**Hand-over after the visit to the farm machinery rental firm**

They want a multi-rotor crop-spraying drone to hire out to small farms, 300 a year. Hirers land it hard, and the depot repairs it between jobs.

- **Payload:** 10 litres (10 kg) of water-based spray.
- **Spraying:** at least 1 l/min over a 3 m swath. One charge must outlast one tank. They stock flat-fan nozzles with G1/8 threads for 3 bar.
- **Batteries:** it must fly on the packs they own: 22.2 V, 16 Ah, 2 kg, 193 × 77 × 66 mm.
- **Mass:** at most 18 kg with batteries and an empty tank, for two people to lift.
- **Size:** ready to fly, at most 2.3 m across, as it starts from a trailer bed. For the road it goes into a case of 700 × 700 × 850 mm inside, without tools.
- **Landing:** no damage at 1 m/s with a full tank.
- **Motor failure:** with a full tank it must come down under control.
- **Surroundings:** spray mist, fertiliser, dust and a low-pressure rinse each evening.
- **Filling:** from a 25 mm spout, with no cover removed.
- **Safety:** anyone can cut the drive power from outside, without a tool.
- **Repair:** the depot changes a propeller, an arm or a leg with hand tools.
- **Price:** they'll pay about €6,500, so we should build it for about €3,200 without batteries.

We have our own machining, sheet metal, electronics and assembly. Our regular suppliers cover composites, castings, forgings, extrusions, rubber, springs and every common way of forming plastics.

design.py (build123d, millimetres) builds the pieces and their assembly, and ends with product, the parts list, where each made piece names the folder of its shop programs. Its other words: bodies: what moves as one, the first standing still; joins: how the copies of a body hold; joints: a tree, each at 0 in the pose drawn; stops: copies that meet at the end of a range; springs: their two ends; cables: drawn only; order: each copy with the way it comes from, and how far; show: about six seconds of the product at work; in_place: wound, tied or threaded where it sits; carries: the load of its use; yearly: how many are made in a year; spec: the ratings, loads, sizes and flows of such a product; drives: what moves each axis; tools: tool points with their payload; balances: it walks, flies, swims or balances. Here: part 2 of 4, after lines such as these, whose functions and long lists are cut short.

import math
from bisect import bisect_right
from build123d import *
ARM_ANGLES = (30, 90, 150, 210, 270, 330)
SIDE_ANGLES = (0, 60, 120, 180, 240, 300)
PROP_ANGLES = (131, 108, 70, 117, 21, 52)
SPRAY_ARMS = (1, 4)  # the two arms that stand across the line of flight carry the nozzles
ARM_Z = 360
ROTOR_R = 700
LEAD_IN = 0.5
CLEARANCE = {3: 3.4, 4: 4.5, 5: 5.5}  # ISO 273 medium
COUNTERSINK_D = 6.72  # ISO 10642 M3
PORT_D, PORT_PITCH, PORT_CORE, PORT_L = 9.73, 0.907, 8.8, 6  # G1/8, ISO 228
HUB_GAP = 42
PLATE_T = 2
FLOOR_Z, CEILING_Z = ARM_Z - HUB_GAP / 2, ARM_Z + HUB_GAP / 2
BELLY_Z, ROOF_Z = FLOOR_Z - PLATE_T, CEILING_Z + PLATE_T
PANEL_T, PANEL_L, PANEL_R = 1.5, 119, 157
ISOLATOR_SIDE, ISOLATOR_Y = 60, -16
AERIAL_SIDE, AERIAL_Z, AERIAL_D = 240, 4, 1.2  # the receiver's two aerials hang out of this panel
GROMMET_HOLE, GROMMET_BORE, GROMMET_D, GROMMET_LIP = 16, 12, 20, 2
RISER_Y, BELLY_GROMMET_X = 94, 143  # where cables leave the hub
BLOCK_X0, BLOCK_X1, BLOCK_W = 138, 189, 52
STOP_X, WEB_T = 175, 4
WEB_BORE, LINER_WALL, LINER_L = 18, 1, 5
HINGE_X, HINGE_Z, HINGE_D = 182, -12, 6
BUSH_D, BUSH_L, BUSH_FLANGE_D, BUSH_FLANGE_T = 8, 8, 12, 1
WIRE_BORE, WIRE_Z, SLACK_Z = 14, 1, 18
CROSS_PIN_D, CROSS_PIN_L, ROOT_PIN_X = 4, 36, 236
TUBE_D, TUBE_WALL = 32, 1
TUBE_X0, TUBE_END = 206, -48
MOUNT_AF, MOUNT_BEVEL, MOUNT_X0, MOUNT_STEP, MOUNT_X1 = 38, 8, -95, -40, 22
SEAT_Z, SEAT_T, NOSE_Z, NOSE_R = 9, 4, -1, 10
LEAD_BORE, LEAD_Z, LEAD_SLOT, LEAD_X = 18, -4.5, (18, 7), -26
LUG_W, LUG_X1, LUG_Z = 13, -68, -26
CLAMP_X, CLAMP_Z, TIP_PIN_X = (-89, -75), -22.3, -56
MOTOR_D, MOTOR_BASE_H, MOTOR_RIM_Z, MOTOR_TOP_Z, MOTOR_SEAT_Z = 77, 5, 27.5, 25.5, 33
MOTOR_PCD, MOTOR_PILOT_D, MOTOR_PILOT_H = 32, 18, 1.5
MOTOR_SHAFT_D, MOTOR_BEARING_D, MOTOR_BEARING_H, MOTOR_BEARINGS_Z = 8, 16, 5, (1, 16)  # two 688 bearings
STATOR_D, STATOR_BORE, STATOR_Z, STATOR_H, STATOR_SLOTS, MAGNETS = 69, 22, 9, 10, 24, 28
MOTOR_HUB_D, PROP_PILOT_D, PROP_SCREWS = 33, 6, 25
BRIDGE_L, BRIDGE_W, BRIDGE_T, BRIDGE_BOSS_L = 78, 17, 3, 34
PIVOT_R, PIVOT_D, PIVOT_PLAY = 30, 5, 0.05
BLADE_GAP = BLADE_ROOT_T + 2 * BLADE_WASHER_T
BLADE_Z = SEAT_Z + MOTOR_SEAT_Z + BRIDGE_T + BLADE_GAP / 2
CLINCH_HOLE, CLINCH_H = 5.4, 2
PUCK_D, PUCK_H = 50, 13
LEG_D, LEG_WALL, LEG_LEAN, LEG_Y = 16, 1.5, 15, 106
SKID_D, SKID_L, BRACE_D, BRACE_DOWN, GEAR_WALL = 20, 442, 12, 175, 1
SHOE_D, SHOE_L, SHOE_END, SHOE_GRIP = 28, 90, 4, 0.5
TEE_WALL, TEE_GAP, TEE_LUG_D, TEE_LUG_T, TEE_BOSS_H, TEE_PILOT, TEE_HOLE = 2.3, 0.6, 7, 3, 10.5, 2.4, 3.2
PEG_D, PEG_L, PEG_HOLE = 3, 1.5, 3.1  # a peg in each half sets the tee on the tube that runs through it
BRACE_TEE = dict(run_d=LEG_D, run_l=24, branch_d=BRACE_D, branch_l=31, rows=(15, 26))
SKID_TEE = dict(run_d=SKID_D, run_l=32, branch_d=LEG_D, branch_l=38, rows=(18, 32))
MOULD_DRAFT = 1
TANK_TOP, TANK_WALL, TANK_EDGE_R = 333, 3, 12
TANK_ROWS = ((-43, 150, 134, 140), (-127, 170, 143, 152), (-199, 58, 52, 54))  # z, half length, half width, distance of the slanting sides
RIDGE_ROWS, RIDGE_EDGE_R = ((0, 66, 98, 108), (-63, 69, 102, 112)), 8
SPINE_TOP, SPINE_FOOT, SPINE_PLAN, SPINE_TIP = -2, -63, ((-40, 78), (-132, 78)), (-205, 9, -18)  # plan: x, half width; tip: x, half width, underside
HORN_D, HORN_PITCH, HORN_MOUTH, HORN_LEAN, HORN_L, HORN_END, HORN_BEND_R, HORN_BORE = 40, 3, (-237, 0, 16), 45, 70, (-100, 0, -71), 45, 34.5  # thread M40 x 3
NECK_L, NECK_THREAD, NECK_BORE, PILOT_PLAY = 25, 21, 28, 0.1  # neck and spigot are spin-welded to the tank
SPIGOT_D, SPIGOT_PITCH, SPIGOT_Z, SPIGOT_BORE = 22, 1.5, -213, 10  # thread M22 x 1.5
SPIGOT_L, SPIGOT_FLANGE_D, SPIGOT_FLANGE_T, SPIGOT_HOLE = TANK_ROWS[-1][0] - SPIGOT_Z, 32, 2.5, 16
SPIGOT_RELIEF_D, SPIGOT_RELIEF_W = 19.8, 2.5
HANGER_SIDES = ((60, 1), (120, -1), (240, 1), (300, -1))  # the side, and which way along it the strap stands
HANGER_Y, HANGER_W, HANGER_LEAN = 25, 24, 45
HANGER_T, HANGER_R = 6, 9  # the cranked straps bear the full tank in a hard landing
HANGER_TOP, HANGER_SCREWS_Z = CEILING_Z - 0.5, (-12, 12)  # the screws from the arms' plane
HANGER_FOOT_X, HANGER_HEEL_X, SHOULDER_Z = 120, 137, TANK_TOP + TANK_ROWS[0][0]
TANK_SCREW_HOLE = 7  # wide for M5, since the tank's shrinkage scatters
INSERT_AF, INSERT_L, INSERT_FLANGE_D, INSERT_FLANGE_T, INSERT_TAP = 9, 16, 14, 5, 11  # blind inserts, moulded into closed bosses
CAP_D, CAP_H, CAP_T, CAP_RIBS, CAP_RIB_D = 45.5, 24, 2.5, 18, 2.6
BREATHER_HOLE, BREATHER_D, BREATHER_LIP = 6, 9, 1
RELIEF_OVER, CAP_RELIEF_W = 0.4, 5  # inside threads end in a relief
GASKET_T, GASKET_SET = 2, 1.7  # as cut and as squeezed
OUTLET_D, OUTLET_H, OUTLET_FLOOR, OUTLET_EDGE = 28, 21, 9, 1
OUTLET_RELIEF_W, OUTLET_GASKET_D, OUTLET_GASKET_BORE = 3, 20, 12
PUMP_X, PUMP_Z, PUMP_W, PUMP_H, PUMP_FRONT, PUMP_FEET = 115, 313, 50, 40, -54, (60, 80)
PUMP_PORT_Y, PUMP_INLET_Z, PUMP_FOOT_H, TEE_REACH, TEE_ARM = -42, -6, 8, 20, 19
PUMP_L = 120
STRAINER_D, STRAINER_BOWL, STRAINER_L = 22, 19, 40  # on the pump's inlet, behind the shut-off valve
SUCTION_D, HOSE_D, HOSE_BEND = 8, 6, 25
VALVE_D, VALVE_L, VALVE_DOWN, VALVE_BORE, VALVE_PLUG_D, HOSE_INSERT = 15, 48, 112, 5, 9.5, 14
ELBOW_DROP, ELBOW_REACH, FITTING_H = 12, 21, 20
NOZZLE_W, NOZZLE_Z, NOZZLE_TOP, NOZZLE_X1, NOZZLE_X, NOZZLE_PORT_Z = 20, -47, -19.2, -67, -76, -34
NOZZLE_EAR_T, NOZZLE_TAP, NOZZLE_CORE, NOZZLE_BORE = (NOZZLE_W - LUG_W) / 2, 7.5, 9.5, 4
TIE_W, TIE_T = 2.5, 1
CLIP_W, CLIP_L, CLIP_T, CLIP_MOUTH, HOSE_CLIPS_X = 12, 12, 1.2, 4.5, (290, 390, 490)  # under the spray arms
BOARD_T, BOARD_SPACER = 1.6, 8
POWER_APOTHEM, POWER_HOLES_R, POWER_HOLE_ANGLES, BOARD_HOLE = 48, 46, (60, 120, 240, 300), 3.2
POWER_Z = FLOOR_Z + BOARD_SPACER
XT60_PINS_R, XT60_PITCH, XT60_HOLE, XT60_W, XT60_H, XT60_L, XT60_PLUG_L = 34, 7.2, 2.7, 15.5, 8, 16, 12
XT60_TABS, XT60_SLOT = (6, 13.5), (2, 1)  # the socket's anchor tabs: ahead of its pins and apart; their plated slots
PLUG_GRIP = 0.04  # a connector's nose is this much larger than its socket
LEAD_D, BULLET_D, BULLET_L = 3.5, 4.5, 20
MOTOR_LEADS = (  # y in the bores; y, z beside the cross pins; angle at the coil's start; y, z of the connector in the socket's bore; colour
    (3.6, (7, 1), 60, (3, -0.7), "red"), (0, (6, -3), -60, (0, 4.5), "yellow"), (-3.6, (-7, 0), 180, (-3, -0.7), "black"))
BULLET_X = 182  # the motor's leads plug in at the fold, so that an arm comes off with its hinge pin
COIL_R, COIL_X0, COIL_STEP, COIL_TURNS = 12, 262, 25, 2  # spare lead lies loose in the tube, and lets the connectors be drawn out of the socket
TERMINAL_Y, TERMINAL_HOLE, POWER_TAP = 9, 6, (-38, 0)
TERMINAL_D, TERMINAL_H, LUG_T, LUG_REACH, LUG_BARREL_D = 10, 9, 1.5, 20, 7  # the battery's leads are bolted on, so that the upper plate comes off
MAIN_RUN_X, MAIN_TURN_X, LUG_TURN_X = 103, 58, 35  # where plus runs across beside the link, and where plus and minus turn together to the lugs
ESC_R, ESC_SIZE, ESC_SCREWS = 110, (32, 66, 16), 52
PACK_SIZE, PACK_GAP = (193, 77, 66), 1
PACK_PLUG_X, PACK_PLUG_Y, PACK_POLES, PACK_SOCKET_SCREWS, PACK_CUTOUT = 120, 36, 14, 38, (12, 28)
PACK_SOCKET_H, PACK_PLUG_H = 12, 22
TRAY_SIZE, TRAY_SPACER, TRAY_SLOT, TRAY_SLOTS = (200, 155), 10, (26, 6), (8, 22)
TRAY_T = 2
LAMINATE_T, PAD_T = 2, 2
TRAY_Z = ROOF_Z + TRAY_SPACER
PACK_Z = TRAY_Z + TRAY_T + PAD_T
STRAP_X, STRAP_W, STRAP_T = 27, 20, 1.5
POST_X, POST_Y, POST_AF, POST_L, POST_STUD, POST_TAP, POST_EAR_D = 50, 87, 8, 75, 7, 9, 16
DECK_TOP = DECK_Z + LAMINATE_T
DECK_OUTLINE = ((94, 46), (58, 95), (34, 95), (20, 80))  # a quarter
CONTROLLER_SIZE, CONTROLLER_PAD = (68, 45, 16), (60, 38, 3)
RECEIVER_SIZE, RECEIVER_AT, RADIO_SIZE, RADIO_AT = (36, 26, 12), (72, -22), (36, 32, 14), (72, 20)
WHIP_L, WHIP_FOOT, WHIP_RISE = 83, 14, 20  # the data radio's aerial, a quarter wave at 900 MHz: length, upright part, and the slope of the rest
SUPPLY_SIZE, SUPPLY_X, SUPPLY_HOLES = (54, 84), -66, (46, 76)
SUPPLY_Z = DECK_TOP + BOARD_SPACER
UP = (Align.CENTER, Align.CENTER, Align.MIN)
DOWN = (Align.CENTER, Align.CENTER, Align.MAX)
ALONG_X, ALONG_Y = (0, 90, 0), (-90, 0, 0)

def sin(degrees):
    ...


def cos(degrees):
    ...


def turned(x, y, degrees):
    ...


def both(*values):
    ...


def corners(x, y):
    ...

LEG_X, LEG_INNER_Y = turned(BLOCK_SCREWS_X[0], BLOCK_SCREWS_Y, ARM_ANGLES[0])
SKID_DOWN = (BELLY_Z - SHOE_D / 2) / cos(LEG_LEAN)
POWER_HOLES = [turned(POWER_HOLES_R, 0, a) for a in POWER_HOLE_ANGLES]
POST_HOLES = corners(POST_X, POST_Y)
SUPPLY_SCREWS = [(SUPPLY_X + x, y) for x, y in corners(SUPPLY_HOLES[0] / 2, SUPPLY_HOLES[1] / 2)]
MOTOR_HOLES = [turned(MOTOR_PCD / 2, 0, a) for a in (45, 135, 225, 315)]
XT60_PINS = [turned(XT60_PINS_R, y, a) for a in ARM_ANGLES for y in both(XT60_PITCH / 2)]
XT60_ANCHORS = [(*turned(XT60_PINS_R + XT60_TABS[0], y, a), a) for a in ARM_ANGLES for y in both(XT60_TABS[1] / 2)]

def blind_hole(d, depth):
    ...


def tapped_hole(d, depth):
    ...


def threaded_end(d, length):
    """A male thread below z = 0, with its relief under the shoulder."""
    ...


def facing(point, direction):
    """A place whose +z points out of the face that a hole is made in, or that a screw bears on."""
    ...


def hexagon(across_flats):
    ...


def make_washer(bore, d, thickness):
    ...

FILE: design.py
def make_skid_sleeve():
    with BuildPart() as sleeve:
        Cylinder(SHOE_D / 2, SHOE_L, align=UP)
        fillet(sleeve.edges().group_by(Axis.Z)[-1], 2)
        Cylinder((SKID_D - SHOE_GRIP) / 2, SHOE_L - SHOE_END, align=UP, mode=Mode.SUBTRACT)
    return sleeve.part


def tee_lug_x(branch_d):
    return branch_d / 2 + TEE_LUG_D / 2 + 0.9


def tee_pilots(branch_d, rows):
    """The core pins that form the screws' pilot holes."""
    with BuildPart(mode=Mode.PRIVATE) as pins:
        with Locations(*((-tee_lug_x(branch_d), y) for y in rows)):
            Cone(TEE_PILOT / 2, TEE_PILOT / 2 - 0.1, TEE_BOSS_H, align=UP)
    return pins.part


def make_tee_half(run_d, run_l, branch_d, branch_l, rows):
    """Half of a clamp tee: the run along x, the branch along +y. Turned over about the branch it is its own mate."""
    lug_x, run_r, branch_r = tee_lug_x(branch_d), run_d / 2 + TEE_WALL, branch_d / 2 + TEE_WALL
    with BuildPart() as half:
        Cylinder(run_r, run_l, rotation=ALONG_X)
        Cylinder(branch_r, branch_l, rotation=ALONG_Y, align=UP)
        with BuildSketch():  # draft on the three ends
            with Locations((0, branch_l)):
                Rectangle(run_l, 2 * branch_l, align=(Align.CENTER, Align.MAX))
        extrude(amount=2 * run_r, taper=MOULD_DRAFT, mode=Mode.INTERSECT)
        with BuildSketch():
            with Locations((0, sum(rows) / 2)):
                RectangleRounded(2 * lug_x + TEE_LUG_D + 1, rows[1] - rows[0] + TEE_LUG_D + 1, TEE_LUG_D / 2 + 0.5)
        extrude(amount=TEE_GAP / 2 + TEE_LUG_T, taper=MOULD_DRAFT)
        with Locations(*((-lug_x, y) for y in rows)):
            Cone(TEE_LUG_D / 2, TEE_LUG_D / 2 - 0.2, TEE_BOSS_H, align=UP)
        add(tee_pilots(branch_d, rows), mode=Mode.SUBTRACT)
        with Locations(*((lug_x, y) for y in rows)):
            Hole(TEE_HOLE / 2)
        Cylinder(run_d / 2, 2 * run_l, rotation=ALONG_X, mode=Mode.SUBTRACT)
        Cylinder(branch_d / 2, 2 * branch_l, rotation=ALONG_Y, align=UP, mode=Mode.SUBTRACT)
        with Locations((0, 0, run_d / 2 - PEG_L)):
            Cone(PEG_D / 2 - 0.1, PEG_D / 2, PEG_L + 0.5, align=UP)
        split(bisect_by=Plane.XY.offset(TEE_GAP / 2))
    return half.part


def make_brace_tee():
    return make_tee_half(**BRACE_TEE)


def make_skid_tee():
    return make_tee_half(**SKID_TEE)


# ================================================================ tank
HORN_WAY = Vector(-sin(HORN_LEAN), 0, cos(HORN_LEAN))
HORN_TOP = Vector(HORN_MOUTH) - HORN_WAY * NECK_L


def tank_corners(rows):
    """The eight corners of each row: a rectangle whose corners are cut parallel to the hub's sides."""
    points = []
    for z, x, y, side in rows:
        for u, v in ((x, (side - x * cos(60)) / sin(60)), ((side - y * sin(60)) / cos(60), y)):
            points += [(*corner, z) for corner in corners(u, v)]
    return points


def tank_body():
    with BuildPart() as ridge:
        ConvexPolyhedron(tank_corners(RIDGE_ROWS), align=Align.NONE)
        fillet(ridge.edges().filter_by_position(Axis.Z, RIDGE_ROWS[1][0] + 1, 1), RIDGE_EDGE_R)
    with BuildPart() as spine:
        half = [*((x, y, z) for x, y in SPINE_PLAN for z in (SPINE_TOP, SPINE_FOOT)), (*SPINE_TIP[:2], SPINE_TOP), SPINE_TIP]
        ConvexPolyhedron([(x, side, z) for x, y, z in half for side in both(y)], align=Align.NONE)
        fillet(spine.edges(), RIDGE_EDGE_R)
    with BuildPart() as body:
        ConvexPolyhedron(tank_corners(TANK_ROWS), align=Align.NONE)
        fillet(body.edges(), TANK_EDGE_R)
        add(ridge.part)
        add(spine.part)
        with BuildLine():
            FilletPolyline(HORN_TOP, Vector(HORN_MOUTH) - HORN_WAY * HORN_L, HORN_END, radius=HORN_BEND_R)
        with BuildSketch(Plane(HORN_TOP, z_dir=HORN_WAY)):
            Circle(HORN_D / 2)
        sweep()
    return body.part


TANK_INSERTS = [Rot(0, 0, a) * Pos(HANGER_FOOT_X, s * HANGER_Y, TANK_ROWS[0][0]) for a, s in HANGER_SIDES]


def insert_body():
    """A hexagon with a flange at its blind end; origin on the mouth."""
    with BuildPart(mode=Mode.PRIVATE) as insert:
        extrude(hexagon(INSERT_AF), -INSERT_L)
        with Locations((0, 0, -INSERT_L)):
            Cylinder(INSERT_FLANGE_D / 2, INSERT_FLANGE_T, align=UP)
    return insert.part


def insert_boss():
    """The wall that forms round an insert."""
    with BuildPart(mode=Mode.PRIVATE) as boss:
        with Locations((0, 0, -INSERT_L - TANK_WALL)):
            Cylinder(INSERT_FLANGE_D / 2 + TANK_WALL, INSERT_FLANGE_T + 2 * TANK_WALL, align=UP)
        fillet(boss.edges().filter_by(GeomType.CIRCLE), TANK_WALL)
        extrude(offset(hexagon(INSERT_AF), TANK_WALL, mode=Mode.PRIVATE), -INSERT_L)
    return boss.part


def make_tank():
    outside = tank_body()
    room = offset(outside, -TANK_WALL) - [place * insert_boss() for place in TANK_INSERTS]
    with BuildPart() as tank:
        add(outside)
        add(room, mode=Mode.SUBTRACT)
        with Locations(*TANK_INSERTS):
            add(insert_body(), mode=Mode.SUBTRACT)
        with Locations(facing(HORN_TOP, HORN_WAY)):
            blind_hole(HORN_BORE, 2 * TANK_WALL)
        with Locations(facing((0, 0, SPIGOT_Z + SPIGOT_L), (0, 0, -1))):
            blind_hole(SPIGOT_HOLE, 2 * TANK_WALL)
    return tank.part


def make_tank_hanger():
    """A strap that lies on the side panel and slants in to a foot on the tank's shoulder; origin on the hub's axis, level with the shoulder."""
    back, top, slope = PANEL_R + PANEL_T + HANGER_T, HANGER_TOP - SHOULDER_Z, cos(HANGER_LEAN) / sin(HANGER_LEAN)
    outer = [(HANGER_HEEL_X, 0), (back, (back - HANGER_HEEL_X) * slope)]
    inner = [(HANGER_HEEL_X - HANGER_T * math.tan(math.radians(45 - HANGER_LEAN / 2)), HANGER_T), (back - HANGER_T, outer[1][1] + HANGER_T * math.tan(math.radians(HANGER_LEAN / 2)))]
    toe = HANGER_FOOT_X - HANGER_W / 2
    with BuildPart() as hanger:
        with BuildSketch(Plane.XZ) as side:
            Polygon((toe, 0), *outer, (back, top), (back - HANGER_T, top), *inner[::-1], (toe, HANGER_T), align=None)
            for bends, radius in ((outer, HANGER_R + HANGER_T), (inner, HANGER_R)):
                fillet([side.vertices().sort_by_distance((*bend, 0))[0] for bend in bends], radius)
        extrude(amount=HANGER_W / 2, both=True)
        with BuildSketch():
            with Locations((toe, 0)):
                SlotOverall(back, HANGER_W, align=(Align.MIN, Align.CENTER))
            with Locations((HANGER_FOOT_X, 0)):
                Circle(TANK_SCREW_HOLE / 2, mode=Mode.SUBTRACT)
        extrude(amount=top, mode=Mode.INTERSECT)
        with Locations(*(facing((back, 0, ARM_Z + z - SHOULDER_Z), (1, 0, 0)) for z in HANGER_SCREWS_Z)):
            blind_hole(CLEARANCE[4], HANGER_T)
    return hanger.part


def make_filler_neck():
    """Origin on the mouth."""
    with BuildPart() as neck:
        Cylinder(HORN_D / 2, NECK_L, align=DOWN)
        chamfer(neck.edges().group_by(Axis.Z)[-1], HORN_PITCH / 2)
        Cylinder((HORN_BORE - PILOT_PLAY) / 2, NECK_L + TANK_WALL, align=DOWN)
        chamfer(neck.edges().group_by(Axis.Z)[0], LEAD_IN)
        Hole(NECK_BORE / 2)
    return neck.part


def make_outlet_spigot():
    """Origin on its lower end."""
    under_flange = SPIGOT_L - SPIGOT_FLANGE_T
    with BuildPart() as spigot:
        Cylinder(SPIGOT_D / 2, under_flange - SPIGOT_RELIEF_W, align=UP)
        chamfer(spigot.edges().group_by(Axis.Z)[0], SPIGOT_PITCH / 2)
        Cylinder(SPIGOT_RELIEF_D / 2, under_flange, align=UP)
        with Locations((0, 0, under_flange)):
            Cylinder(SPIGOT_FLANGE_D / 2, SPIGOT_FLANGE_T, align=UP)
        Cylinder((SPIGOT_HOLE - PILOT_PLAY) / 2, SPIGOT_L + TANK_WALL, align=UP)
        chamfer(spigot.edges().group_by(Axis.Z)[-1], LEAD_IN)
        Hole(SPIGOT_BORE / 2)
    return spigot.part


def cap_core():
    with BuildPart(mode=Mode.PRIVATE) as core:
        Cone((HORN_D - HORN_PITCH) / 2, (HORN_D - HORN_PITCH) / 2 - 0.2, CAP_H - CAP_T, align=UP)
    return core.part


def cap_moulding():
    taper = CAP_H * sin(MOULD_DRAFT)
    with BuildPart() as cap:
        Cone(CAP_D / 2, CAP_D / 2 - taper, CAP_H, align=UP)
        fillet(cap.edges().group_by(Axis.Z)[-1], 2)
        with PolarLocations(CAP_D / 2 - 0.2, CAP_RIBS):
            Cone(CAP_RIB_D / 2, CAP_RIB_D / 2 - taper, CAP_H - 3, align=UP)
        add(cap_core(), mode=Mode.SUBTRACT)
        Hole(BREATHER_HOLE / 2)
    return cap.part


def make_filler_cap():
    with BuildPart() as cap:
        add(cap_moulding())
        with Locations((0, 0, CAP_H - CAP_T)):
            blind_hole(HORN_D, CAP_H)
            blind_hole(HORN_D + RELIEF_OVER, CAP_RELIEF_W)
    return cap.part


def make_cap_gasket():
    return make_washer(NECK_BORE, HORN_D - HORN_PITCH + 1, GASKET_T)


def make_outlet_gasket():
    return make_washer(OUTLET_GASKET_BORE, OUTLET_GASKET_D, GASKET_T)


def make_outlet_cap():
    with BuildPart() as cap:
        Cylinder(OUTLET_D / 2, OUTLET_H, align=UP)
        chamfer(cap.edges().filter_by(GeomType.CIRCLE), OUTLET_EDGE)
        with Locations((0, 0, OUTLET_H)):
            blind_hole(SPIGOT_D, OUTLET_H - OUTLET_FLOOR)
        with Locations((0, 0, OUTLET_FLOOR + OUTLET_RELIEF_W)):
            blind_hole(SPIGOT_D + RELIEF_OVER, OUTLET_RELIEF_W)
        Hole(PORT_D / 2)
    return cap.part


def make_nozzle_body():
    """Hangs by its ear on the motor mount's clamp screws; in the mount's coordinates."""
    with BuildPart() as body:
        with BuildSketch(Plane.YZ.offset(MOUNT_X0)):
            side, ear = NOZZLE_W / 2, NOZZLE_W / 2 - NOZZLE_EAR_T
            Polygon((-side, NOZZLE_Z), (side, NOZZLE_Z), (side, NOZZLE_TOP), (ear, NOZZLE_TOP), (ear, LUG_Z), (-side, LUG_Z), align=None)
        extrude(amount=NOZZLE_X1 - MOUNT_X0)
        with Locations(*(facing((x, NOZZLE_W, CLAMP_Z), (0, 1, 0)) for x in CLAMP_X)):
            blind_hole(CLEARANCE[3], NOZZLE_W)
        with Locations(facing((MOUNT_X0, 0, NOZZLE_PORT_Z), (-1, 0, 0)), facing((NOZZLE_X, 0, NOZZLE_Z), (0, 0, -1))):
            blind_hole(PORT_D, NOZZLE_TAP)
            blind_hole(PORT_CORE, NOZZLE_CORE)
        with Locations(facing((MOUNT_X0, 0, NOZZLE_PORT_Z), (-1, 0, 0))):
            blind_hole(NOZZLE_BORE, NOZZLE_X - MOUNT_X0 + NOZZLE_BORE)
        with Locations(facing((NOZZLE_X, 0, NOZZLE_Z), (0, 0, -1))):
            blind_hole(NOZZLE_BORE, NOZZLE_PORT_Z - NOZZLE_Z)
    return body.part


# ================================================================ tray, deck and boards
def make_battery_tray():
    with BuildPart() as tray:
        with BuildSketch() as outline:
            RectangleRounded(*TRAY_SIZE, 12)
            with Locations(*((x, 0) for x in both(POST_X))):
                SlotCenterToCenter(2 * POST_Y, POST_EAR_D, rotation=90)
            fillet([v for v in outline.vertices() if abs(abs(v.Y) - TRAY_SIZE[1] / 2) < 0.01 and abs(abs(v.X) - POST_X) < POST_EAR_D], 2.5)
            with Locations(*POST_HOLES):
                Circle(CLEARANCE[4] / 2, mode=Mode.SUBTRACT)
            with GridLocations(TRAY_SLOTS[1], TRAY_SIZE[1] / 2 - 6, TRAY_SLOTS[0], 2):
                SlotOverall(*TRAY_SLOT, rotation=90, mode=Mode.SUBTRACT)
        extrude(amount=TRAY_T)
    return tray.part


def make_battery_pad():
    with BuildPart() as pad:
        with BuildSketch():
            RectangleRounded(PACK_SIZE[0] - 13, 2 * PACK_SIZE[1] - 10, 8)
            with GridLocations(0, TRAY_SIZE[1] / 2 - 6, 1, 2):
                RectangleRounded(PACK_SIZE[0] - 53, TRAY_SLOT[0] - 2, 8, mode=Mode.SUBTRACT)
        extrude(amount=PAD_T)
    return pad.part


def make_deck_post():
    with BuildPart() as post:
        extrude(hexagon(POST_AF), POST_L)
        add(threaded_end(4, POST_STUD))
        with Locations((0, 0, POST_L)):
            tapped_hole(4, POST_TAP)
    return post.part


def make_avionics_deck():
    quarter = list(DECK_OUTLINE)
    half = quarter + [(-x, y) for x, y in reversed(quarter)]
    with BuildPart() as deck:
        with BuildSketch() as outline:
            Polygon(*half, *((-x, -y) for x, y in half), align=None)
            fillet(outline.vertices(), 6)
            with Locations(*POST_HOLES):
                Circle(CLEARANCE[4] / 2, mode=Mode.SUBTRACT)
            with Locations(*SUPPLY_SCREWS):
                Circle(CLEARANCE[3] / 2, mode=Mode.SUBTRACT)
        extrude(amount=LAMINATE_T)
    return deck.part


def make_controller_pad():
    with BuildPart() as pad:
        with BuildSketch():
            RectangleRounded(*CONTROLLER_PAD[:2], 4)
        extrude(amount=CONTROLLER_PAD[2])
    return pad.part


def make_power_board():
    with BuildPart() as board:
        with BuildSketch():
            RegularPolygon(POWER_APOTHEM, 6, major_radius=False)
            with Locations(*POWER_HOLES):
                Circle(BOARD_HOLE / 2, mode=Mode.SUBTRACT)
            with Locations(*XT60_PINS):
                Circle(XT60_HOLE / 2, mode=Mode.SUBTRACT)
            with Locations(*(Pos(x, y) * Rot(0, 0, a) for x, y, a in XT60_ANCHORS)):
                SlotOverall(*XT60_SLOT, mode=Mode.SUBTRACT)
            with Locations(*((0, y) for y in both(TERMINAL_Y))):
                Circle(TERMINAL_HOLE / 2, mode=Mode.SUBTRACT)
        extrude(amount=BOARD_T)
    return board.part


def make_supply_board():
    with BuildPart() as board:
        with BuildSketch():
            Rectangle(*SUPPLY_SIZE)
            with GridLocations(*SUPPLY_HOLES, 2, 2):
                Circle(BOARD_HOLE / 2, mode=Mode.SUBTRACT)
        extrude(amount=BOARD_T)
    return board.part


# ================================================================ bought: motor
def make_motor_base():
    with BuildPart() as base:
        Cylinder(MOTOR_D / 2, MOTOR_BASE_H, align=UP)
        chamfer(base.edges().group_by(Axis.Z)[0], 1)
        with BuildSketch():  # air inlets
            with PolarLocations(29, 7, -135, 315):
                SlotOverall(15, 8, rotation=90)
        extrude(amount=MOTOR_BASE_H, mode=Mode.SUBTRACT)
        Cylinder(STATOR_BORE / 2, MOTOR_BEARINGS_Z[1] + MOTOR_BEARING_H, align=UP)
        Cylinder(MOTOR_PILOT_D / 2, MOTOR_PILOT_H, align=DOWN)
        Hole(MOTOR_BEARING_D / 2 - 1.5)
        with Locations((0, 0, MOTOR_BEARINGS_Z[0] + MOTOR_BEARING_H), (0, 0, MOTOR_BEARINGS_Z[1] + 2 * MOTOR_BEARING_H)):
            blind_hole(MOTOR_BEARING_D, 2 * MOTOR_BEARING_H)
        with Locations(*MOTOR_HOLES):
            Hole(4 / 2)
    return base.part


def make_motor_stator():
    with BuildPart() as stator:
        with BuildSketch(Plane.XY.offset(STATOR_Z)):
            Circle(STATOR_D / 2)
            Circle(STATOR_BORE / 2, mode=Mode.SUBTRACT)
            with PolarLocations(STATOR_D / 2, STATOR_SLOTS, 180 / STATOR_SLOTS):
                Rectangle(23, 1.2, mode=Mode.SUBTRACT)
        extrude(amount=STATOR_H)
        with PolarLocations(STATOR_D / 2 - 6, STATOR_SLOTS), Locations((0, 0, STATOR_Z + STATOR_H / 2)):
            Box(9, 4.6, STATOR_H + 6)  # coils
    return stator.part


def make_motor_bearing():
    return make_washer(MOTOR_SHAFT_D + 0.04, MOTOR_BEARING_D, MOTOR_BEARING_H)

def make_motor_magnets():
    with BuildPart() as ring:
        with BuildSketch(Plane.XY.offset(STATOR_Z - 1)):
            Circle(MOTOR_D / 2 - 1)
            Circle(STATOR_D / 2 + 0.5, mode=Mode.SUBTRACT)
            with PolarLocations(STATOR_D / 2, MAGNETS):
                Rectangle(4.6, 1.2, mode=Mode.SUBTRACT)
        extrude(amount=STATOR_H + 2)
    return ring.part


def make_motor_bell():
    r, shaft, under = MOTOR_D / 2, MOTOR_SHAFT_D / 2, MOTOR_TOP_Z - 2.5
    clip, shoulder = MOTOR_BEARINGS_Z[0] - 0.05, MOTOR_BEARINGS_Z[1] + MOTOR_BEARING_H + 0.05
    top = MOTOR_SEAT_Z + 2 * BRIDGE_T + BLADE_GAP - 1
    with BuildPart() as bell:
        with BuildSketch(Plane.XZ):
            Polygon((0, -1), (shaft, -1), (shaft, clip - 0.8), (shaft + 1.5, clip - 0.8), (shaft + 1.5, clip), (shaft, clip), (shaft, shoulder), (shaft + 1.5, shoulder),
                    (shaft + 1.5, under), (r - 1, under), (r - 1, MOTOR_BASE_H + 0.6), (r, MOTOR_BASE_H + 0.6), (r, MOTOR_RIM_Z - 1), (r - 1, MOTOR_RIM_Z),
                    (r - 2.5, MOTOR_RIM_Z), (r - 3.5, MOTOR_TOP_Z), (MOTOR_HUB_D / 2 + 3, MOTOR_TOP_Z), (MOTOR_HUB_D / 2, MOTOR_TOP_Z + 3), (MOTOR_HUB_D / 2, MOTOR_SEAT_Z),
                    (PROP_PILOT_D / 2 - 0.02, MOTOR_SEAT_Z), (PROP_PILOT_D / 2 - 0.02, top - LEAD_IN), (PROP_PILOT_D / 2 - LEAD_IN, top), (0, top), align=None)
        revolve(axis=Axis.Z)
        with BuildSketch(Plane.XY.offset(MOTOR_TOP_Z)) as recesses:
            Circle(r - 5)
            Circle(MOTOR_HUB_D / 2 + 4.5, mode=Mode.SUBTRACT)
            with PolarLocations(r / 2, 6, 30):
                Rectangle(r, 5, mode=Mode.SUBTRACT)
            fillet(recesses.vertices(), 2)
        extrude(amount=-1.5, mode=Mode.SUBTRACT)
        with Locations(*((x, 0, MOTOR_SEAT_Z) for x in both(PROP_SCREWS / 2))):
            blind_hole(3, 8)
    return bell.part


# ================================================================ bought: electrics
def make_case(size, radius=3):
    with BuildPart() as case:
        with BuildSketch():
            RectangleRounded(*size[:2], radius)
        extrude(amount=size[2])
        chamfer(case.edges().group_by(Axis.Z)[-1], 1)
    return case.part


def make_speed_controller():
    """Its flat base lies on the lower plate in heat-sink paste: the frame carries the heat out, and the belly stays shut against spray."""
    with BuildPart() as controller:
        add(make_case(ESC_SIZE))
        with Locations(*(facing((0, y, 0), (0, 0, -1)) for y in both(ESC_SCREWS / 2))):
            blind_hole(3, 6)
    return controller.part


def make_arm_lead_socket():
    """XT60 socket that lies on the board; origin between its pins, mouth towards +x."""
    with BuildPart() as socket:
        with Locations((-2, 0, 0)):
            Box(XT60_L, XT60_W, XT60_H, align=(Align.MIN, Align.CENTER, Align.MIN))
        with Locations((XT60_L - 2, 0, XT60_H / 2)):
            Box(7, XT60_W - 2, XT60_H - 2, align=(Align.MAX, Align.CENTER, Align.CENTER), mode=Mode.SUBTRACT)
        with GridLocations(0, XT60_PITCH, 1, 2):
            Cylinder(XT60_HOLE / 2 - 0.05, BOARD_T + 1.5, align=DOWN)
        with Locations(*((XT60_TABS[0], y) for y in both(XT60_TABS[1] / 2))):
            Box(1.5, 0.5, BOARD_T + 1, align=DOWN)  # anchor tabs
    return socket.part


def make_arm_lead_plug():
    with BuildPart() as plug:
        with Locations((XT60_L - 2, 0, XT60_H / 2)):
            Box(XT60_PLUG_L, XT60_W, XT60_H, align=(Align.MIN, Align.CENTER, Align.CENTER))
            chamfer(plug.edges().filter_by(Axis.X).group_by(Axis.Y)[0], 2)  # the keyed side
            Box(7, XT60_W - 2 + PLUG_GRIP, XT60_H - 2 + PLUG_GRIP, align=(Align.MAX, Align.CENTER, Align.CENTER))
    return plug.part


def make_battery_socket():
    with BuildPart() as socket:
        with BuildSketch():
            RectangleRounded(16, PACK_SOCKET_SCREWS + 8, 4)
        extrude(amount=2)
        with BuildSketch():
            RectangleRounded(15, 30, 4)
        extrude(amount=PACK_SOCKET_H)
        with BuildSketch(Plane.XY.offset(PACK_SOCKET_H)):
            RectangleRounded(12, 27, 3)
        extrude(amount=-9, mode=Mode.SUBTRACT)
        with BuildSketch():  # the shroud round the solder cups, which is filled with sealant
            RectangleRounded(PACK_CUTOUT[0] - 0.6, PACK_CUTOUT[1] - 0.6, 3)
        extrude(amount=-PLATE_T)
        with GridLocations(0, PACK_SOCKET_SCREWS, 1, 2):
            Hole(CLEARANCE[3] / 2)
    return socket.part


def make_battery_plug():
    with BuildPart() as plug:
        add(make_case((15, 30, PACK_PLUG_H), 4))
        with BuildSketch():
            RectangleRounded(12 + PLUG_GRIP, 27 + PLUG_GRIP, 3)
        extrude(amount=-9)
    return plug.part


def make_battery_terminal():
    with BuildPart() as terminal:
        Cylinder(TERMINAL_D / 2, TERMINAL_H, align=UP)
        Cylinder(TERMINAL_HOLE / 2 - 0.05, BOARD_T + 1, align=DOWN)
        with Locations((0, 0, TERMINAL_H)):
            blind_hole(5, TERMINAL_H - 1)
    return terminal.part


def make_cable_lug():
    """Origin under the eye, barrel towards +x."""
    with BuildPart() as lug:
        with BuildSketch():
            SlotCenterPoint((TERMINAL_D / 2, 0), (0, 0), TERMINAL_D)
            Circle(5.3 / 2, mode=Mode.SUBTRACT)
        extrude(amount=LUG_T)
        with Locations((LUG_REACH, 0, LUG_BARREL_D / 2)):
            Cylinder(LUG_BARREL_D / 2, LUG_REACH - 8, rotation=ALONG_X, align=DOWN)
    return lug.part


def make_battery_pack():
    with BuildPart() as pack:
        Box(*PACK_SIZE, align=UP)
        fillet(pack.edges(), 4)
    return pack.part


def make_battery_strap():
    width, height = 2 * PACK_SIZE[1] + PACK_GAP, PACK_Z + PACK_SIZE[2] - TRAY_Z
    with BuildPart() as strap:
        with BuildSketch(Plane.YZ) as loop:
            Rectangle(width, height, align=(Align.CENTER, Align.MIN))
            fillet(loop.vertices().group_by(Axis.Y)[-1], 4)
            inside = loop.sketch_local
            offset(amount=STRAP_T)
            add(inside, mode=Mode.SUBTRACT)
        extrude(amount=STRAP_W / 2, both=True)
    return strap.part


def make_flight_controller():
    with BuildPart() as controller:
        add(make_case(CONTROLLER_SIZE, 4))
        with Locations((0, 0, CONTROLLER_SIZE[2] / 2)), GridLocations(11, CONTROLLER_SIZE[1], 5, 2):
            Box(8, 10, 5)  # plugs in their sockets
    return controller.part


def make_satellite_receiver():
    with BuildPart() as puck:
        Cylinder(PUCK_D / 2, PUCK_H, align=UP)
        fillet(puck.edges().group_by(Axis.Z)[-1], 7)
        fillet(puck.edges().group_by(Axis.Z)[0], 3)
    return puck.part


def make_grommet(hole=GROMMET_HOLE, bore=GROMMET_BORE, d=GROMMET_D, plate=PLATE_T):
    """Origin on the plate's upper face."""
    with BuildPart() as grommet:
        with Locations((0, 0, GROMMET_LIP / 2), (0, 0, -plate - GROMMET_LIP / 2)):
            Cylinder(d / 2, GROMMET_LIP)
        fillet(grommet.edges().filter_by(GeomType.CIRCLE), 0.4 * GROMMET_LIP)
        Cylinder(hole / 2, plate, align=DOWN)
        Hole(bore / 2)
    return grommet.part


def make_cable_bush(hole, length):
    """A nylon liner that lies flush in a hole which leads pass; origin on the hole's mouth."""
    with BuildPart() as bush:
        Cylinder(hole / 2 - PIVOT_PLAY, length, align=DOWN)
        Hole(hole / 2 - LINER_WALL)
        fillet(bush.edges().filter_by(GeomType.CIRCLE).group_by(SortBy.RADIUS)[0], 0.6 * LINER_WALL)
    return bush.part


# ================================================================ bought: spray system
VALVE_X = LEG_X - (LEG_D + VALVE_D) / 2


def make_pump_body():
    """Origin on the motor's axis, which runs along y; the pump head is at -y."""
    head, feet_z = 30, BELLY_Z - PUMP_Z
    with BuildPart() as pump:
        with BuildSketch(Plane.XZ.offset(-PUMP_FRONT)):
            RectangleRounded(PUMP_W, PUMP_H, 4)
        extrude(amount=-head - 22)
        with Locations((0, PUMP_FRONT + head, 0)):
            Cylinder(19, PUMP_L - head, rotation=ALONG_Y, align=UP)
        with BuildSketch(Plane.XY.offset(PUMP_H / 2 - 1.5)):
            with GridLocations(0, PUMP_FEET[1], 1, 2):
                SlotCenterToCenter(PUMP_FEET[0], 12)
        extrude(amount=2.5)
        with GridLocations(*PUMP_FEET, 2, 2), Locations((0, 0, feet_z)):
            Cylinder(5, PUMP_FOOT_H, align=DOWN)  # rubber feet
            blind_hole(CLEARANCE[4], PUMP_FOOT_H)
        with Locations((0, PUMP_FRONT + head + 4, 0)):  # crank case, armature's room and bearings
            Cylinder(12, 14, rotation=ALONG_Y, align=UP, mode=Mode.SUBTRACT)
            Cylinder(2.55, 84, rotation=ALONG_Y, align=UP, mode=Mode.SUBTRACT)
        with Locations((0, PUMP_FRONT + head + 26, 0)):
            Cylinder(13, 52, rotation=ALONG_Y, align=UP, mode=Mode.SUBTRACT)
        with Locations((0, PUMP_FRONT + 9, 0)):  # valve chamber
            Box(PUMP_W - 16, 14, PUMP_H - 16, align=(Align.CENTER, Align.MIN, Align.CENTER), mode=Mode.SUBTRACT)
        with Locations(facing((VALVE_X - PUMP_X, PUMP_FRONT, PUMP_INLET_Z), (0, -1, 0)), facing((PUMP_W / 2, PUMP_PORT_Y, PUMP_INLET_Z), (1, 0, 0))):
            blind_hole(PORT_D, 10)
    return pump.part


def make_pump_rotor():
    with BuildPart() as rotor:
        with Locations((0, PUMP_FRONT + 35, 0)):
            Cylinder(2.5, 82.9, rotation=ALONG_Y, align=UP)
        with Locations((1.5, PUMP_FRONT + 37, 0)):
            Cylinder(8, 8, rotation=ALONG_Y, align=UP)  # eccentric
        with Locations((0, PUMP_FRONT + 56.1, 0)):
            Cylinder(12.5, 51.8, rotation=ALONG_Y, align=UP)  # armature
    return rotor.part


def port_stud():
    """The hexagon and G1/8 thread that all fittings share; the hexagon seats on z = 0."""
    with BuildPart() as stud:
        extrude(hexagon(14), 5)
        Cylinder(PORT_D / 2, PORT_L, align=DOWN)
        chamfer(stud.edges().group_by(Axis.Z)[0], LEAD_IN)
    return stud.part


def push_in_end(d, length):
    """Barrel and release collar for a hose of that size, along -z of each place; the mouth is at z = 0."""
    Cylinder(d / 2 + 2, length, align=DOWN)
    with Locations((0, 0, -2.5)):
        Cylinder(d / 2 + 2.9, length - 2.5, align=DOWN)


def make_straight_fitting(d):
    with BuildPart() as fitting:
        add(port_stud())
        with Locations((0, 0, FITTING_H)):
            push_in_end(d, FITTING_H)
            blind_hole(d, HOSE_INSERT)
        Hole((d - 2) / 2)
    return fitting.part


def make_elbow_fitting():
    with BuildPart() as elbow:
        add(port_stud())
        Cylinder(SUCTION_D / 2 + 2.7, ELBOW_DROP + SUCTION_D / 2 + 2, align=UP)
        with Locations(facing((ELBOW_REACH, 0, ELBOW_DROP), (1, 0, 0))):
            push_in_end(SUCTION_D, ELBOW_REACH)
            blind_hole(SUCTION_D, HOSE_INSERT)
            blind_hole(VALVE_BORE, ELBOW_REACH)
        with Locations((0, 0, ELBOW_DROP + 3)):
            blind_hole(SUCTION_D - 2, ELBOW_REACH + 3)
    return elbow.part


def make_tee_fitting():
    with BuildPart() as tee:
        add(port_stud())
        Cylinder(HOSE_D / 2 + 2.5, TEE_REACH, align=UP)
        with Locations(*(facing((0, s * TEE_ARM, TEE_REACH), (0, s, 0)) for s in (-1, 1))):
            push_in_end(HOSE_D, TEE_ARM)
            blind_hole(HOSE_D, HOSE_INSERT)
            blind_hole(HOSE_D - 2, TEE_ARM)
        with Locations((0, 0, TEE_REACH)):
            blind_hole(HOSE_D - 2.5, TEE_REACH + PORT_L)
    return tee.part


def make_nozzle():
    with BuildPart() as nozzle:
        add(port_stud())
        Cylinder(6.5, 14, align=UP)
        with Locations((0, 0, 14)):
            Cone(5, 3.5, 6, align=UP)
        with Locations((0, 0, 14)):
            blind_hole(5, 14 + PORT_L)
        Hole(1.2 / 2)
        with Locations((0, 0, 20)):
            Box(10, 1, 3, mode=Mode.SUBTRACT)  # the slot that spreads the fan across the line of flight
    return nozzle.part


def make_strainer():
    """Screws into the pump's inlet; its bowl, with the hose's fitting, unscrews from the head."""
    with BuildPart() as strainer:
        with Locations((0, 0, 5)):
            Cylinder(STRAINER_D / 2, STRAINER_BOWL, align=UP)
        chamfer(strainer.edges().filter_by(GeomType.CIRCLE), 1.5)
        add(port_stud())
        with Locations((0, 0, STRAINER_L)):
            push_in_end(SUCTION_D, STRAINER_L - STRAINER_BOWL - 5)
            blind_hole(SUCTION_D, HOSE_INSERT)
        with Locations((0, 0, STRAINER_BOWL + 3)):
            blind_hole(STRAINER_D - 4, STRAINER_BOWL - 4)  # the room that the mesh cartridge fills
        Hole((SUCTION_D - 2) / 2)
    return strainer.part


def make_breather_valve():
    """Snaps into the filler cap; origin on the cap's top."""
    with BuildPart() as valve:
        Cylinder(BREATHER_D / 2, BREATHER_LIP, align=UP)
        fillet(valve.edges().group_by(Axis.Z)[-1], 0.8 * BREATHER_LIP)
        Cylinder(BREATHER_HOLE / 2, CAP_T, align=DOWN)
        with Locations((0, 0, -CAP_T)):
            Cone(BREATHER_HOLE / 4, BREATHER_HOLE / 2 + 0.6, BREATHER_HOLE, align=DOWN)
        Hole(1.5 / 2)
    return valve.part


def make_valve_body():
    with BuildPart() as valve:
        Cylinder(VALVE_D / 2, VALVE_L - 5)
        Cylinder(SUCTION_D / 2 + 2, VALVE_L)
        Cylinder(VALVE_D / 2 - 1, VALVE_D / 2 + 2, rotation=(90, 0, 0), align=UP)
        Hole(VALVE_BORE / 2)
        with Locations(*(facing((0, 0, s * VALVE_L / 2), (0, 0, s)) for s in (-1, 1))):
            blind_hole(SUCTION_D, HOSE_INSERT)
        with Locations(facing((0, -VALVE_D / 2 - 2, 0), (0, -1, 0))):
            blind_hole(VALVE_PLUG_D, VALVE_D - 1)
    return valve.part


def make_valve_handle():
    with BuildPart() as handle:
        with BuildSketch(Plane.XZ.offset(VALVE_D / 2 + 2)):
            with Locations((0, -11)):
                SlotOverall(36, 12, rotation=90)
        extrude(amount=5)
        with Locations(facing((0, -VALVE_D / 2 - 2, 0), (0, -1, 0))):
            Cylinder(VALVE_PLUG_D / 2 - 0.02, VALVE_D - 1.1, align=DOWN)
        Cylinder(VALVE_BORE / 2, VALVE_D, mode=Mode.SUBTRACT)
    return handle.part


def make_hose(path):
    with BuildPart() as hose:
        with BuildLine():
            FilletPolyline(*path, radius=HOSE_BEND)
        with BuildSketch(Plane(path[0], z_dir=path[1] - path[0])):
            Circle(SUCTION_D / 2)
            Circle(SUCTION_D / 2 - 1, mode=Mode.SUBTRACT)
        sweep()
    return hose.part


def make_hose_clip():
    """A saddle that is bonded to the arm's tube, which lies on the origin; the hose snaps in at -y."""
    hose_y = -TUBE_D / 2 - CLIP_T - HOSE_D / 2
    with BuildPart() as clip:
        with BuildSketch():
            Circle(TUBE_D / 2 + CLIP_T)
            Rectangle(CLIP_W, TUBE_D, align=(Align.CENTER, Align.MAX), mode=Mode.INTERSECT)
            with Locations((0, hose_y)):
                Circle(HOSE_D / 2 + CLIP_T - 0.1)
                Circle(HOSE_D / 2, mode=Mode.SUBTRACT)
                Rectangle(CLIP_MOUTH, HOSE_D, align=(Align.CENTER, Align.MAX), mode=Mode.SUBTRACT)
            Circle(TUBE_D / 2, mode=Mode.SUBTRACT)
        extrude(amount=CLIP_L / 2, both=True)
    return clip.part


def make_tie(big_d, small_d):
    """A cable tie round a tube on the origin and a thinner one that lies against it at -y."""
    def loop(more):
        big, small, apart = big_d / 2 + more, small_d / 2 + more, (big_d + small_d) / 2
        dip = (big - small) / apart
        out = math.sqrt(1 - dip * dip)
        with BuildSketch() as hull:
            Circle(big)
            with Locations((0, -apart)):
                Circle(small)
            Polygon((-big * out, -big * dip), (-small * out, -apart - small * dip), (small * out, -apart - small * dip), (big * out, -big * dip), align=None)
        return hull.sketch

    with BuildPart() as tie:
        extrude(loop(TIE_T), TIE_W / 2, both=True)
        with Locations((0, -big_d / 2 - small_d - 1.8, 0)):
            Box(4.6, 3.2, 4.6)
        extrude(loop(0), TIE_W, both=True, mode=Mode.SUBTRACT)
    return tie.part


# ================================================================ bought: fasteners
def make_cap_screw(d, length):
    head, key = {3: (5.5, 2.5), 4: (7, 3), 5: (8.5, 4)}[d]
    with BuildPart() as screw:
        Cylinder(head / 2, d, align=UP)
        Cylinder(d / 2, length, align=DOWN)
        chamfer(screw.edges().group_by(Axis.Z)[-1] + screw.edges().group_by(Axis.Z)[0], d / 10)
        extrude(Plane.XY.offset(d) * hexagon(key), -0.55 * d, mode=Mode.SUBTRACT)
    return screw.part


def make_button_screw(d, length):
    head, key = {3: (5.7, 2), 4: (7.6, 2.5)}[d]
    with BuildPart() as screw:
        with BuildSketch(Plane.XZ):
            with BuildLine():
                Polyline((0.4 * d, 0.55 * d), (0, 0.55 * d), (0, -length), (0.38 * d, -length), (d / 2, 0.12 * d - length), (d / 2, 0), (head / 2, 0), (head / 2, 0.08 * d))
                RadiusArc((head / 2, 0.08 * d), (0.4 * d, 0.55 * d), -d)
            make_face()
        revolve(axis=Axis.Z)
        extrude(Plane.XY.offset(0.55 * d) * hexagon(key), -0.33 * d, mode=Mode.SUBTRACT)
    return screw.part


def make_countersunk_screw(length):
    with BuildPart() as screw:
        Cone(3 / 2, COUNTERSINK_D / 2, (COUNTERSINK_D - 3) / 2, align=DOWN)
        Cylinder(3 / 2, length, align=DOWN)
        extrude(hexagon(2), -1.3, mode=Mode.SUBTRACT)
    return screw.part


def make_tapping_screw():
    with BuildPart() as screw:
        Cylinder(5.5 / 2, 2.4, align=UP)
        fillet(screw.edges().group_by(Axis.Z)[-1], 1)
        Cylinder(2.9 / 2, 10.7, align=DOWN)
        with Locations((0, 0, -10.7)):
            Cone(0.3, 2.9 / 2, 2.3, align=DOWN)
        with Locations((0, 0, 2.4)), PolarLocations(0, 2, 0, 180):
            Box(3, 0.7, 2.4, mode=Mode.SUBTRACT)
    return screw.part


def make_locknut(d):
    flats, body, height = {3: (5.5, 2.4, 4), 4: (7, 3.2, 5), 5: (8, 4.7, 6.2)}[d]
    with BuildPart() as nut:
        extrude(hexagon(flats), body)
        with Locations((0, 0, body)):
            Cone(0.47 * flats, 0.4 * flats, height - body, align=UP)
        Hole(d / 2)
    return nut.part


def make_hex_spacer(d, flats, length):
    with BuildPart() as spacer:
        Cylinder(0.59 * flats, length, align=UP)
        chamfer(spacer.edges().filter_by(GeomType.CIRCLE), 0.08 * flats)
        with BuildSketch():
            RegularPolygon(flats / 2, 6, major_radius=False, rotation=30)
        extrude(amount=length, mode=Mode.INTERSECT)
        Hole(d / 2)
    return spacer.part


def make_clinch_nut():
    with BuildPart() as nut:
        Cylinder(7.9 / 2, CLINCH_H, align=UP)
        Cylinder(CLINCH_HOLE / 2, 0.9, align=DOWN)
        Hole(4 / 2)
    return nut.part


def make_tank_insert():
    with BuildPart() as insert:
        add(insert_body())
        blind_hole(5, INSERT_TAP)
    return insert.part


def make_dowel(d, length):
    with BuildPart() as pin:
        Cylinder(d / 2, length, align=UP)
        chamfer(pin.edges().filter_by(GeomType.CIRCLE), d / 10)
    return pin.part


def make_spring_pin(d, length):
    with BuildPart() as pin:
        add(make_dowel(d, length))
        Hole(0.3 * d)
        Box(d, d / 8, length, align=(Align.MIN, Align.CENTER, Align.MIN), mode=Mode.SUBTRACT)
    return pin.part


def make_hinge_bush():
    with BuildPart() as bush:
        Cylinder(BUSH_FLANGE_D / 2, BUSH_FLANGE_T, align=UP)
        Cylinder(BUSH_D / 2, BUSH_L - BUSH_FLANGE_T, align=DOWN)
        Hole(HINGE_D / 2 + 0.01)
    return bush.part


# ================================================================ places
FLIP = Rot(180, 0, 0)
ARMS = [Pos(0, 0, ARM_Z) * Rot(0, 0, a) for a in ARM_ANGLES]
MOUNTS = [arm * Pos(ROTOR_R, 0) for arm in ARMS]
MOTORS = [mount * Pos(0, 0, SEAT_Z) for mount in MOUNTS]
ROTORS = [motor * Rot(0, 0, p - a) for motor, p, a in zip(MOTORS, PROP_ANGLES, ARM_ANGLES)]
PIVOTS = [rotor * Rot(0, 0, a) * Pos(PIVOT_R, 0, BLADE_Z - SEAT_Z) for rotor in ROTORS for a in (0, 180)]
HANDS = (-1, 1, -1, 1, -1, 1)  # 1: anticlockwise seen from above
SPRAYERS = [MOUNTS[k] for k in SPRAY_ARMS]
SIDES = [Rot(0, 0, a) for a in SIDE_ANGLES]
XT60S = [Rot(0, 0, a) * Pos(XT60_PINS_R, 0, POWER_Z + BOARD_T) for a in ARM_ANGLES]
GEARS = [Rot(0, 0, a) * Pos(0, -LEG_Y, BELLY_Z) * Rot(-LEG_LEAN, 0, 0) for a in (0, 180)]  # z runs up the legs, y inboard
LEGS = [gear * Pos(x, 0) for gear in GEARS for x in both(LEG_X)]
LEG_ENDS = list(zip(LEGS, both(1) * 2))  # each leg, and which way its end of the skid points
BRACE_TEES = [leg * Location(Plane((0, 0, -BRACE_DOWN), (0, 0, 1), (0, -end, 0))) * Rot(0, a, 0) for leg, end in LEG_ENDS for a in (0, 180)]
SKID_TEES = [leg * Pos(0, 0, -SKID_DOWN) * Rot(90, 0, 0) * Rot(0, a, 0) for leg in LEGS for a in (0, 180)]
TANK = Pos(0, 0, TANK_TOP)
MOUTH = TANK * facing(HORN_MOUTH, HORN_WAY)
SPIGOT = TANK * Pos(0, 0, SPIGOT_Z)
OUTLET = SPIGOT * Pos(0, 0, -GASKET_SET - OUTLET_FLOOR)
PUMP = Pos(PUMP_X, 0, PUMP_Z)
INLET = PUMP * facing((VALVE_X - PUMP_X, PUMP_FRONT, PUMP_INLET_Z), (0, -1, 0))
TEE = PUMP * Pos(PUMP_W / 2, PUMP_PORT_Y, PUMP_INLET_Z) * Rot(*ALONG_X)
VALVE = GEARS[0] * Pos(VALVE_X, 0, -VALVE_DOWN)
DOME = Pos(0, 0, ROOF_Z)
PANELS = {a: Rot(0, 0, a) * Location(Plane((PANEL_R, 0, ARM_Z), (0, 1, 0), (1, 0, 0))) for a in SIDE_ANGLES}  # z points outward, y up
HANGERS = [Rot(0, 0, a) * Pos(0, s * HANGER_Y, SHOULDER_Z) for a, s in HANGER_SIDES]
HANGER_NUTS = [PANELS[a] * Pos(s * HANGER_Y, z) for a, s in HANGER_SIDES for z in HANGER_SCREWS_Z]
ISOLATOR = PANELS[ISOLATOR_SIDE] * Pos(ISOLATOR_Y, 0, PANEL_T) * Rot(0, 0, 90)
PACK_SOCKETS = [Pos(PACK_PLUG_X, y, ROOF_Z) for y in both(PACK_PLUG_Y)]
LUGS = [Pos(0, y, POWER_Z + BOARD_T + TERMINAL_H) for y in both(TERMINAL_Y)]


def at(place, x=0, y=0, z=0):
    return (place * Pos(x, y, z)).position


def way(place, x=0, y=0, z=0):
    return at(place, x, y, z) - place.position


def on_level(points, z, turn=Location()):
    return [Pos(x, y, z) * turn for x, y in points]


UNDER_VALVE = at(VALVE, z=-VALVE_L / 2 - HOSE_BEND)
ELBOW = OUTLET * Rot(0, 0, math.degrees(math.atan2(UNDER_VALVE.Y, UNDER_VALVE.X))) * FLIP
TANK_HOSE = [at(ELBOW, ELBOW_REACH - HOSE_INSERT, 0, ELBOW_DROP), at(ELBOW, ELBOW_REACH + HOSE_BEND, 0, ELBOW_DROP), UNDER_VALVE, at(VALVE, z=HOSE_INSERT - VALVE_L / 2)]
PUMP_HOSE = [at(VALVE, z=VALVE_L / 2 - HOSE_INSERT), at(VALVE, z=(INLET.position.Z - VALVE.position.Z) / cos(LEG_LEAN)), at(INLET, z=STRAINER_L - HOSE_INSERT)]


# ================================================================ leads and hoses
def lay(d, finish, path, place=Location(), arm=None):
    """A cable along straights and bends through the corners of a path; beyond the hinge it moves with that arm."""
    path, radius = [Vector(*p) if isinstance(p, tuple) else p for p in path], 3.2 * d
    stations = [(path[0], (path[1] - path[0]).normalized())]
    for before, corner, after in zip(path, path[1:], path[2:]):
        come, go = (corner - before).normalized(), (after - corner).normalized()
        half = math.radians(come.get_angle(go)) / 2
        if half < 0.01:
            stations.append((corner, go))
            continue
        reach, inward = radius * math.tan(half), (go - come).normalized()
        stations.append((corner - come * reach, come))
        if half > 0.3:
            stations.append((corner + inward * radius * (1 / math.cos(half) - 1), (come + go).normalized()))
        stations.append((corner + go * reach, go))
    stations.append((path[-1], (path[-1] - path[-2]).normalized()))
    through = []
    for point, direction in stations:
        point, direction = at(place, *point), way(place, *direction)
        moves = arm is not None and turned(point.X, point.Y, -ARM_ANGLES[arm])[0] > STOP_X
        through.append([f"arm {arm + 1}" if moves else "frame", list(point), list(direction)])
    return {"d": d, "finish": finish, "through": through}


def motor_leads(k):
    """Three 14 AWG leads from the speed controller, in a bight for the fold, to the connectors in the socket; the motor's own run on past both cross pins."""
    leads, low = [], 6 - HUB_GAP / 2
    for y, beside_pin, angle, in_socket, colour in MOTOR_LEADS:
        x0, y0 = turned(ESC_R - 1.5 * y, ESC_SIZE[1] / 2, -30)
        tip = ROTOR_R + LEAD_X
        coil = [(COIL_X0 + i * COIL_STEP, *turned(COIL_R, 0, angle + 90 * i)) for i in range(4 * COIL_TURNS + 1)]
        path = [(x0, y0, low), (x0 + (y - y0) * cos(60) / sin(60), y, low), (BLOCK_X0 + 2, y, SLACK_Z), (STOP_X - 14, *in_socket), (BULLET_X, *in_socket), (BULLET_X + BULLET_L, *in_socket), (TUBE_X0 + 4, *in_socket),
                (ROOT_PIN_X - 6, *beside_pin), (ROOT_PIN_X + 6, *beside_pin), *coil, (coil[-1][0] + COIL_STEP, *beside_pin),
                (ROTOR_R + TIP_PIN_X + 3, *beside_pin), (tip - 14, y, -3), (tip, y, -3), (tip, y, SEAT_Z)]
        leads.append(lay(LEAD_D, f"{colour} rubber", path, ARMS[k], k))
    return leads


def controller_leads(k):
    """Two 12 AWG leads from a speed controller to its plug on the power board."""
    leads, z = [], POWER_Z + BOARD_T + XT60_H / 2 - ARM_Z
    for y, r, colour in ((XT60_PITCH / 2, ESC_R - 3, "red"), (-XT60_PITCH / 2, ESC_R + 3, "black")):
        x0, y0 = turned(r, -ESC_SIZE[1] / 2, 30)
        path = [(x0, y0, z - 1), (x0 + (y0 - y) * cos(60) / sin(60), y, z - 1), (XT60_PINS_R + XT60_L - 2 + XT60_PLUG_L, y, z)]
        leads.append(lay(4, f"{colour} rubber", path, ARMS[k]))
    return leads


def riser(side, slot, low, high):
    """The upright run from the hub through a grommet to the deck, in one of five places."""
    x, y = turned(3.6, 0, 72 * slot)
    return [(x, side * RISER_Y + y, low), (x, side * RISER_Y + y, high)]


CONTROLLER_Z = DECK_TOP + CONTROLLER_PAD[2]
PLUG_Z, PLUG_Y = CONTROLLER_Z + CONTROLLER_SIZE[2] / 2, CONTROLLER_SIZE[1] / 2 + 5
SUPPLY_PLUG_Z = SUPPLY_Z + BOARD_T + 3


def signal_lead(angle, side, slot, plug_x):
    start, high = turned(ESC_R, -ESC_SIZE[1] / 4, angle), CEILING_Z - 10
    gap = (90 * side - angle + 180) % 360 - 180
    round_hub = [(*turned(ESC_R + 4, 0, 90 * side - gap / 2), high)] if abs(gap) > 30 else []
    path = [(*start, FLOOR_Z + ESC_SIZE[2]), (*start, high), *round_hub, *riser(side, slot, high, PLUG_Z), (plug_x, side * (PLUG_Y + 15), PLUG_Z), (plug_x, side * PLUG_Y, PLUG_Z)]
    return lay(2, "white plastic", path)


def battery_leads():
    """8 AWG: each pack to its plug; under the sockets a link puts the packs in series; plus runs to the board's terminal, minus by way of the isolator.
    Plus follows the link and is taped to minus from there on, so that their fields cancel at the compass."""
    high, leads = PACK_Z + PACK_SIZE[2] - 14, []
    for pack in both(PACK_PLUG_Y):
        for pole, colour in zip(both(PACK_POLES / 2), ("red", "black")):
            y = pack + pole
            leads.append(lay(6, f"{colour} rubber", [(PACK_SIZE[0] / 2, y, high), (PACK_PLUG_X, y, high), (PACK_PLUG_X, y, ROOF_Z + PACK_SOCKET_H + PACK_PLUG_H)]))
    plus, minus = (at(lug, LUG_REACH, 0, LUG_BARREL_D / 2) for lug in LUGS)
    inner, outer = (PACK_PLUG_Y + s for s in both(PACK_POLES / 2))
    near, far = (ISOLATOR_Y + s for s in both(PACK_POLES / 2))
    behind = lambda x, y: (*turned(x, y, ISOLATOR_SIDE), ARM_Z)
    return [
        *leads,
        lay(6, "red rubber", [(PACK_PLUG_X, -outer, CEILING_Z), (PACK_PLUG_X, -outer, ARM_Z), (MAIN_RUN_X, 21 - outer, ARM_Z), (MAIN_RUN_X, PACK_PLUG_Y, ARM_Z),
                              (MAIN_TURN_X, PACK_PLUG_Y, ARM_Z), (LUG_TURN_X, plus.Y, plus.Z), plus]),
        lay(6, "blue rubber", [(PACK_PLUG_X, -inner, CEILING_Z), (PACK_PLUG_X, -inner, ARM_Z), (PACK_PLUG_X, inner, ARM_Z), (PACK_PLUG_X, inner, CEILING_Z)]),
        lay(6, "black rubber", [(PACK_PLUG_X, outer, CEILING_Z), (PACK_PLUG_X, outer, ARM_Z), (MAIN_TURN_X, outer, ARM_Z), behind(140, near), behind(PANEL_R - 0.5, near)]),
        lay(6, "black rubber", [behind(PANEL_R - 0.5, far), behind(140, far), (LUG_TURN_X, minus.Y, minus.Z), minus]),
    ]


def aerials():
    """The receiver's two coaxial aerials run down a riser and hang out of the hub, clear of its metal."""
    (x, y), run, leads = RECEIVER_AT, ARM_Z + AERIAL_Z, []
    for s, tip in ((-1, ((168, -25, 350), (168, -60, 305))), (1, ((168, -6, 352), (168, -14, 340)))):
        aside, edge, top = s * AERIAL_D * 0.6, y - RECEIVER_SIZE[1] / 2, DECK_TOP + RECEIVER_SIZE[2] / 2
        down = [(u + aside, v, z) for u, v, z in riser(-1, 3, run, top)[::-1]]
        out = [(*turned(u, v, AERIAL_SIDE), z) for u, v, z in ((135, aside, run), (168, aside, run), *tip)]
        leads.append(lay(AERIAL_D, "grey plastic", [(x + aside, edge, top), (x + aside, edge - 25, top), *down, *out]))
    return leads


def radio_whip():
    """A stiff wire that stands on the data radio's case and leans in under the canopy."""
    (x, y), top = RADIO_AT, DECK_TOP + RADIO_SIZE[2]
    reach, rise = turned(WHIP_L - WHIP_FOOT, 0, WHIP_RISE)
    return lay(AERIAL_D, "grey plastic", [(x, y, top), (x, y, top + WHIP_FOOT), (x - reach, y, top + WHIP_FOOT + rise)])
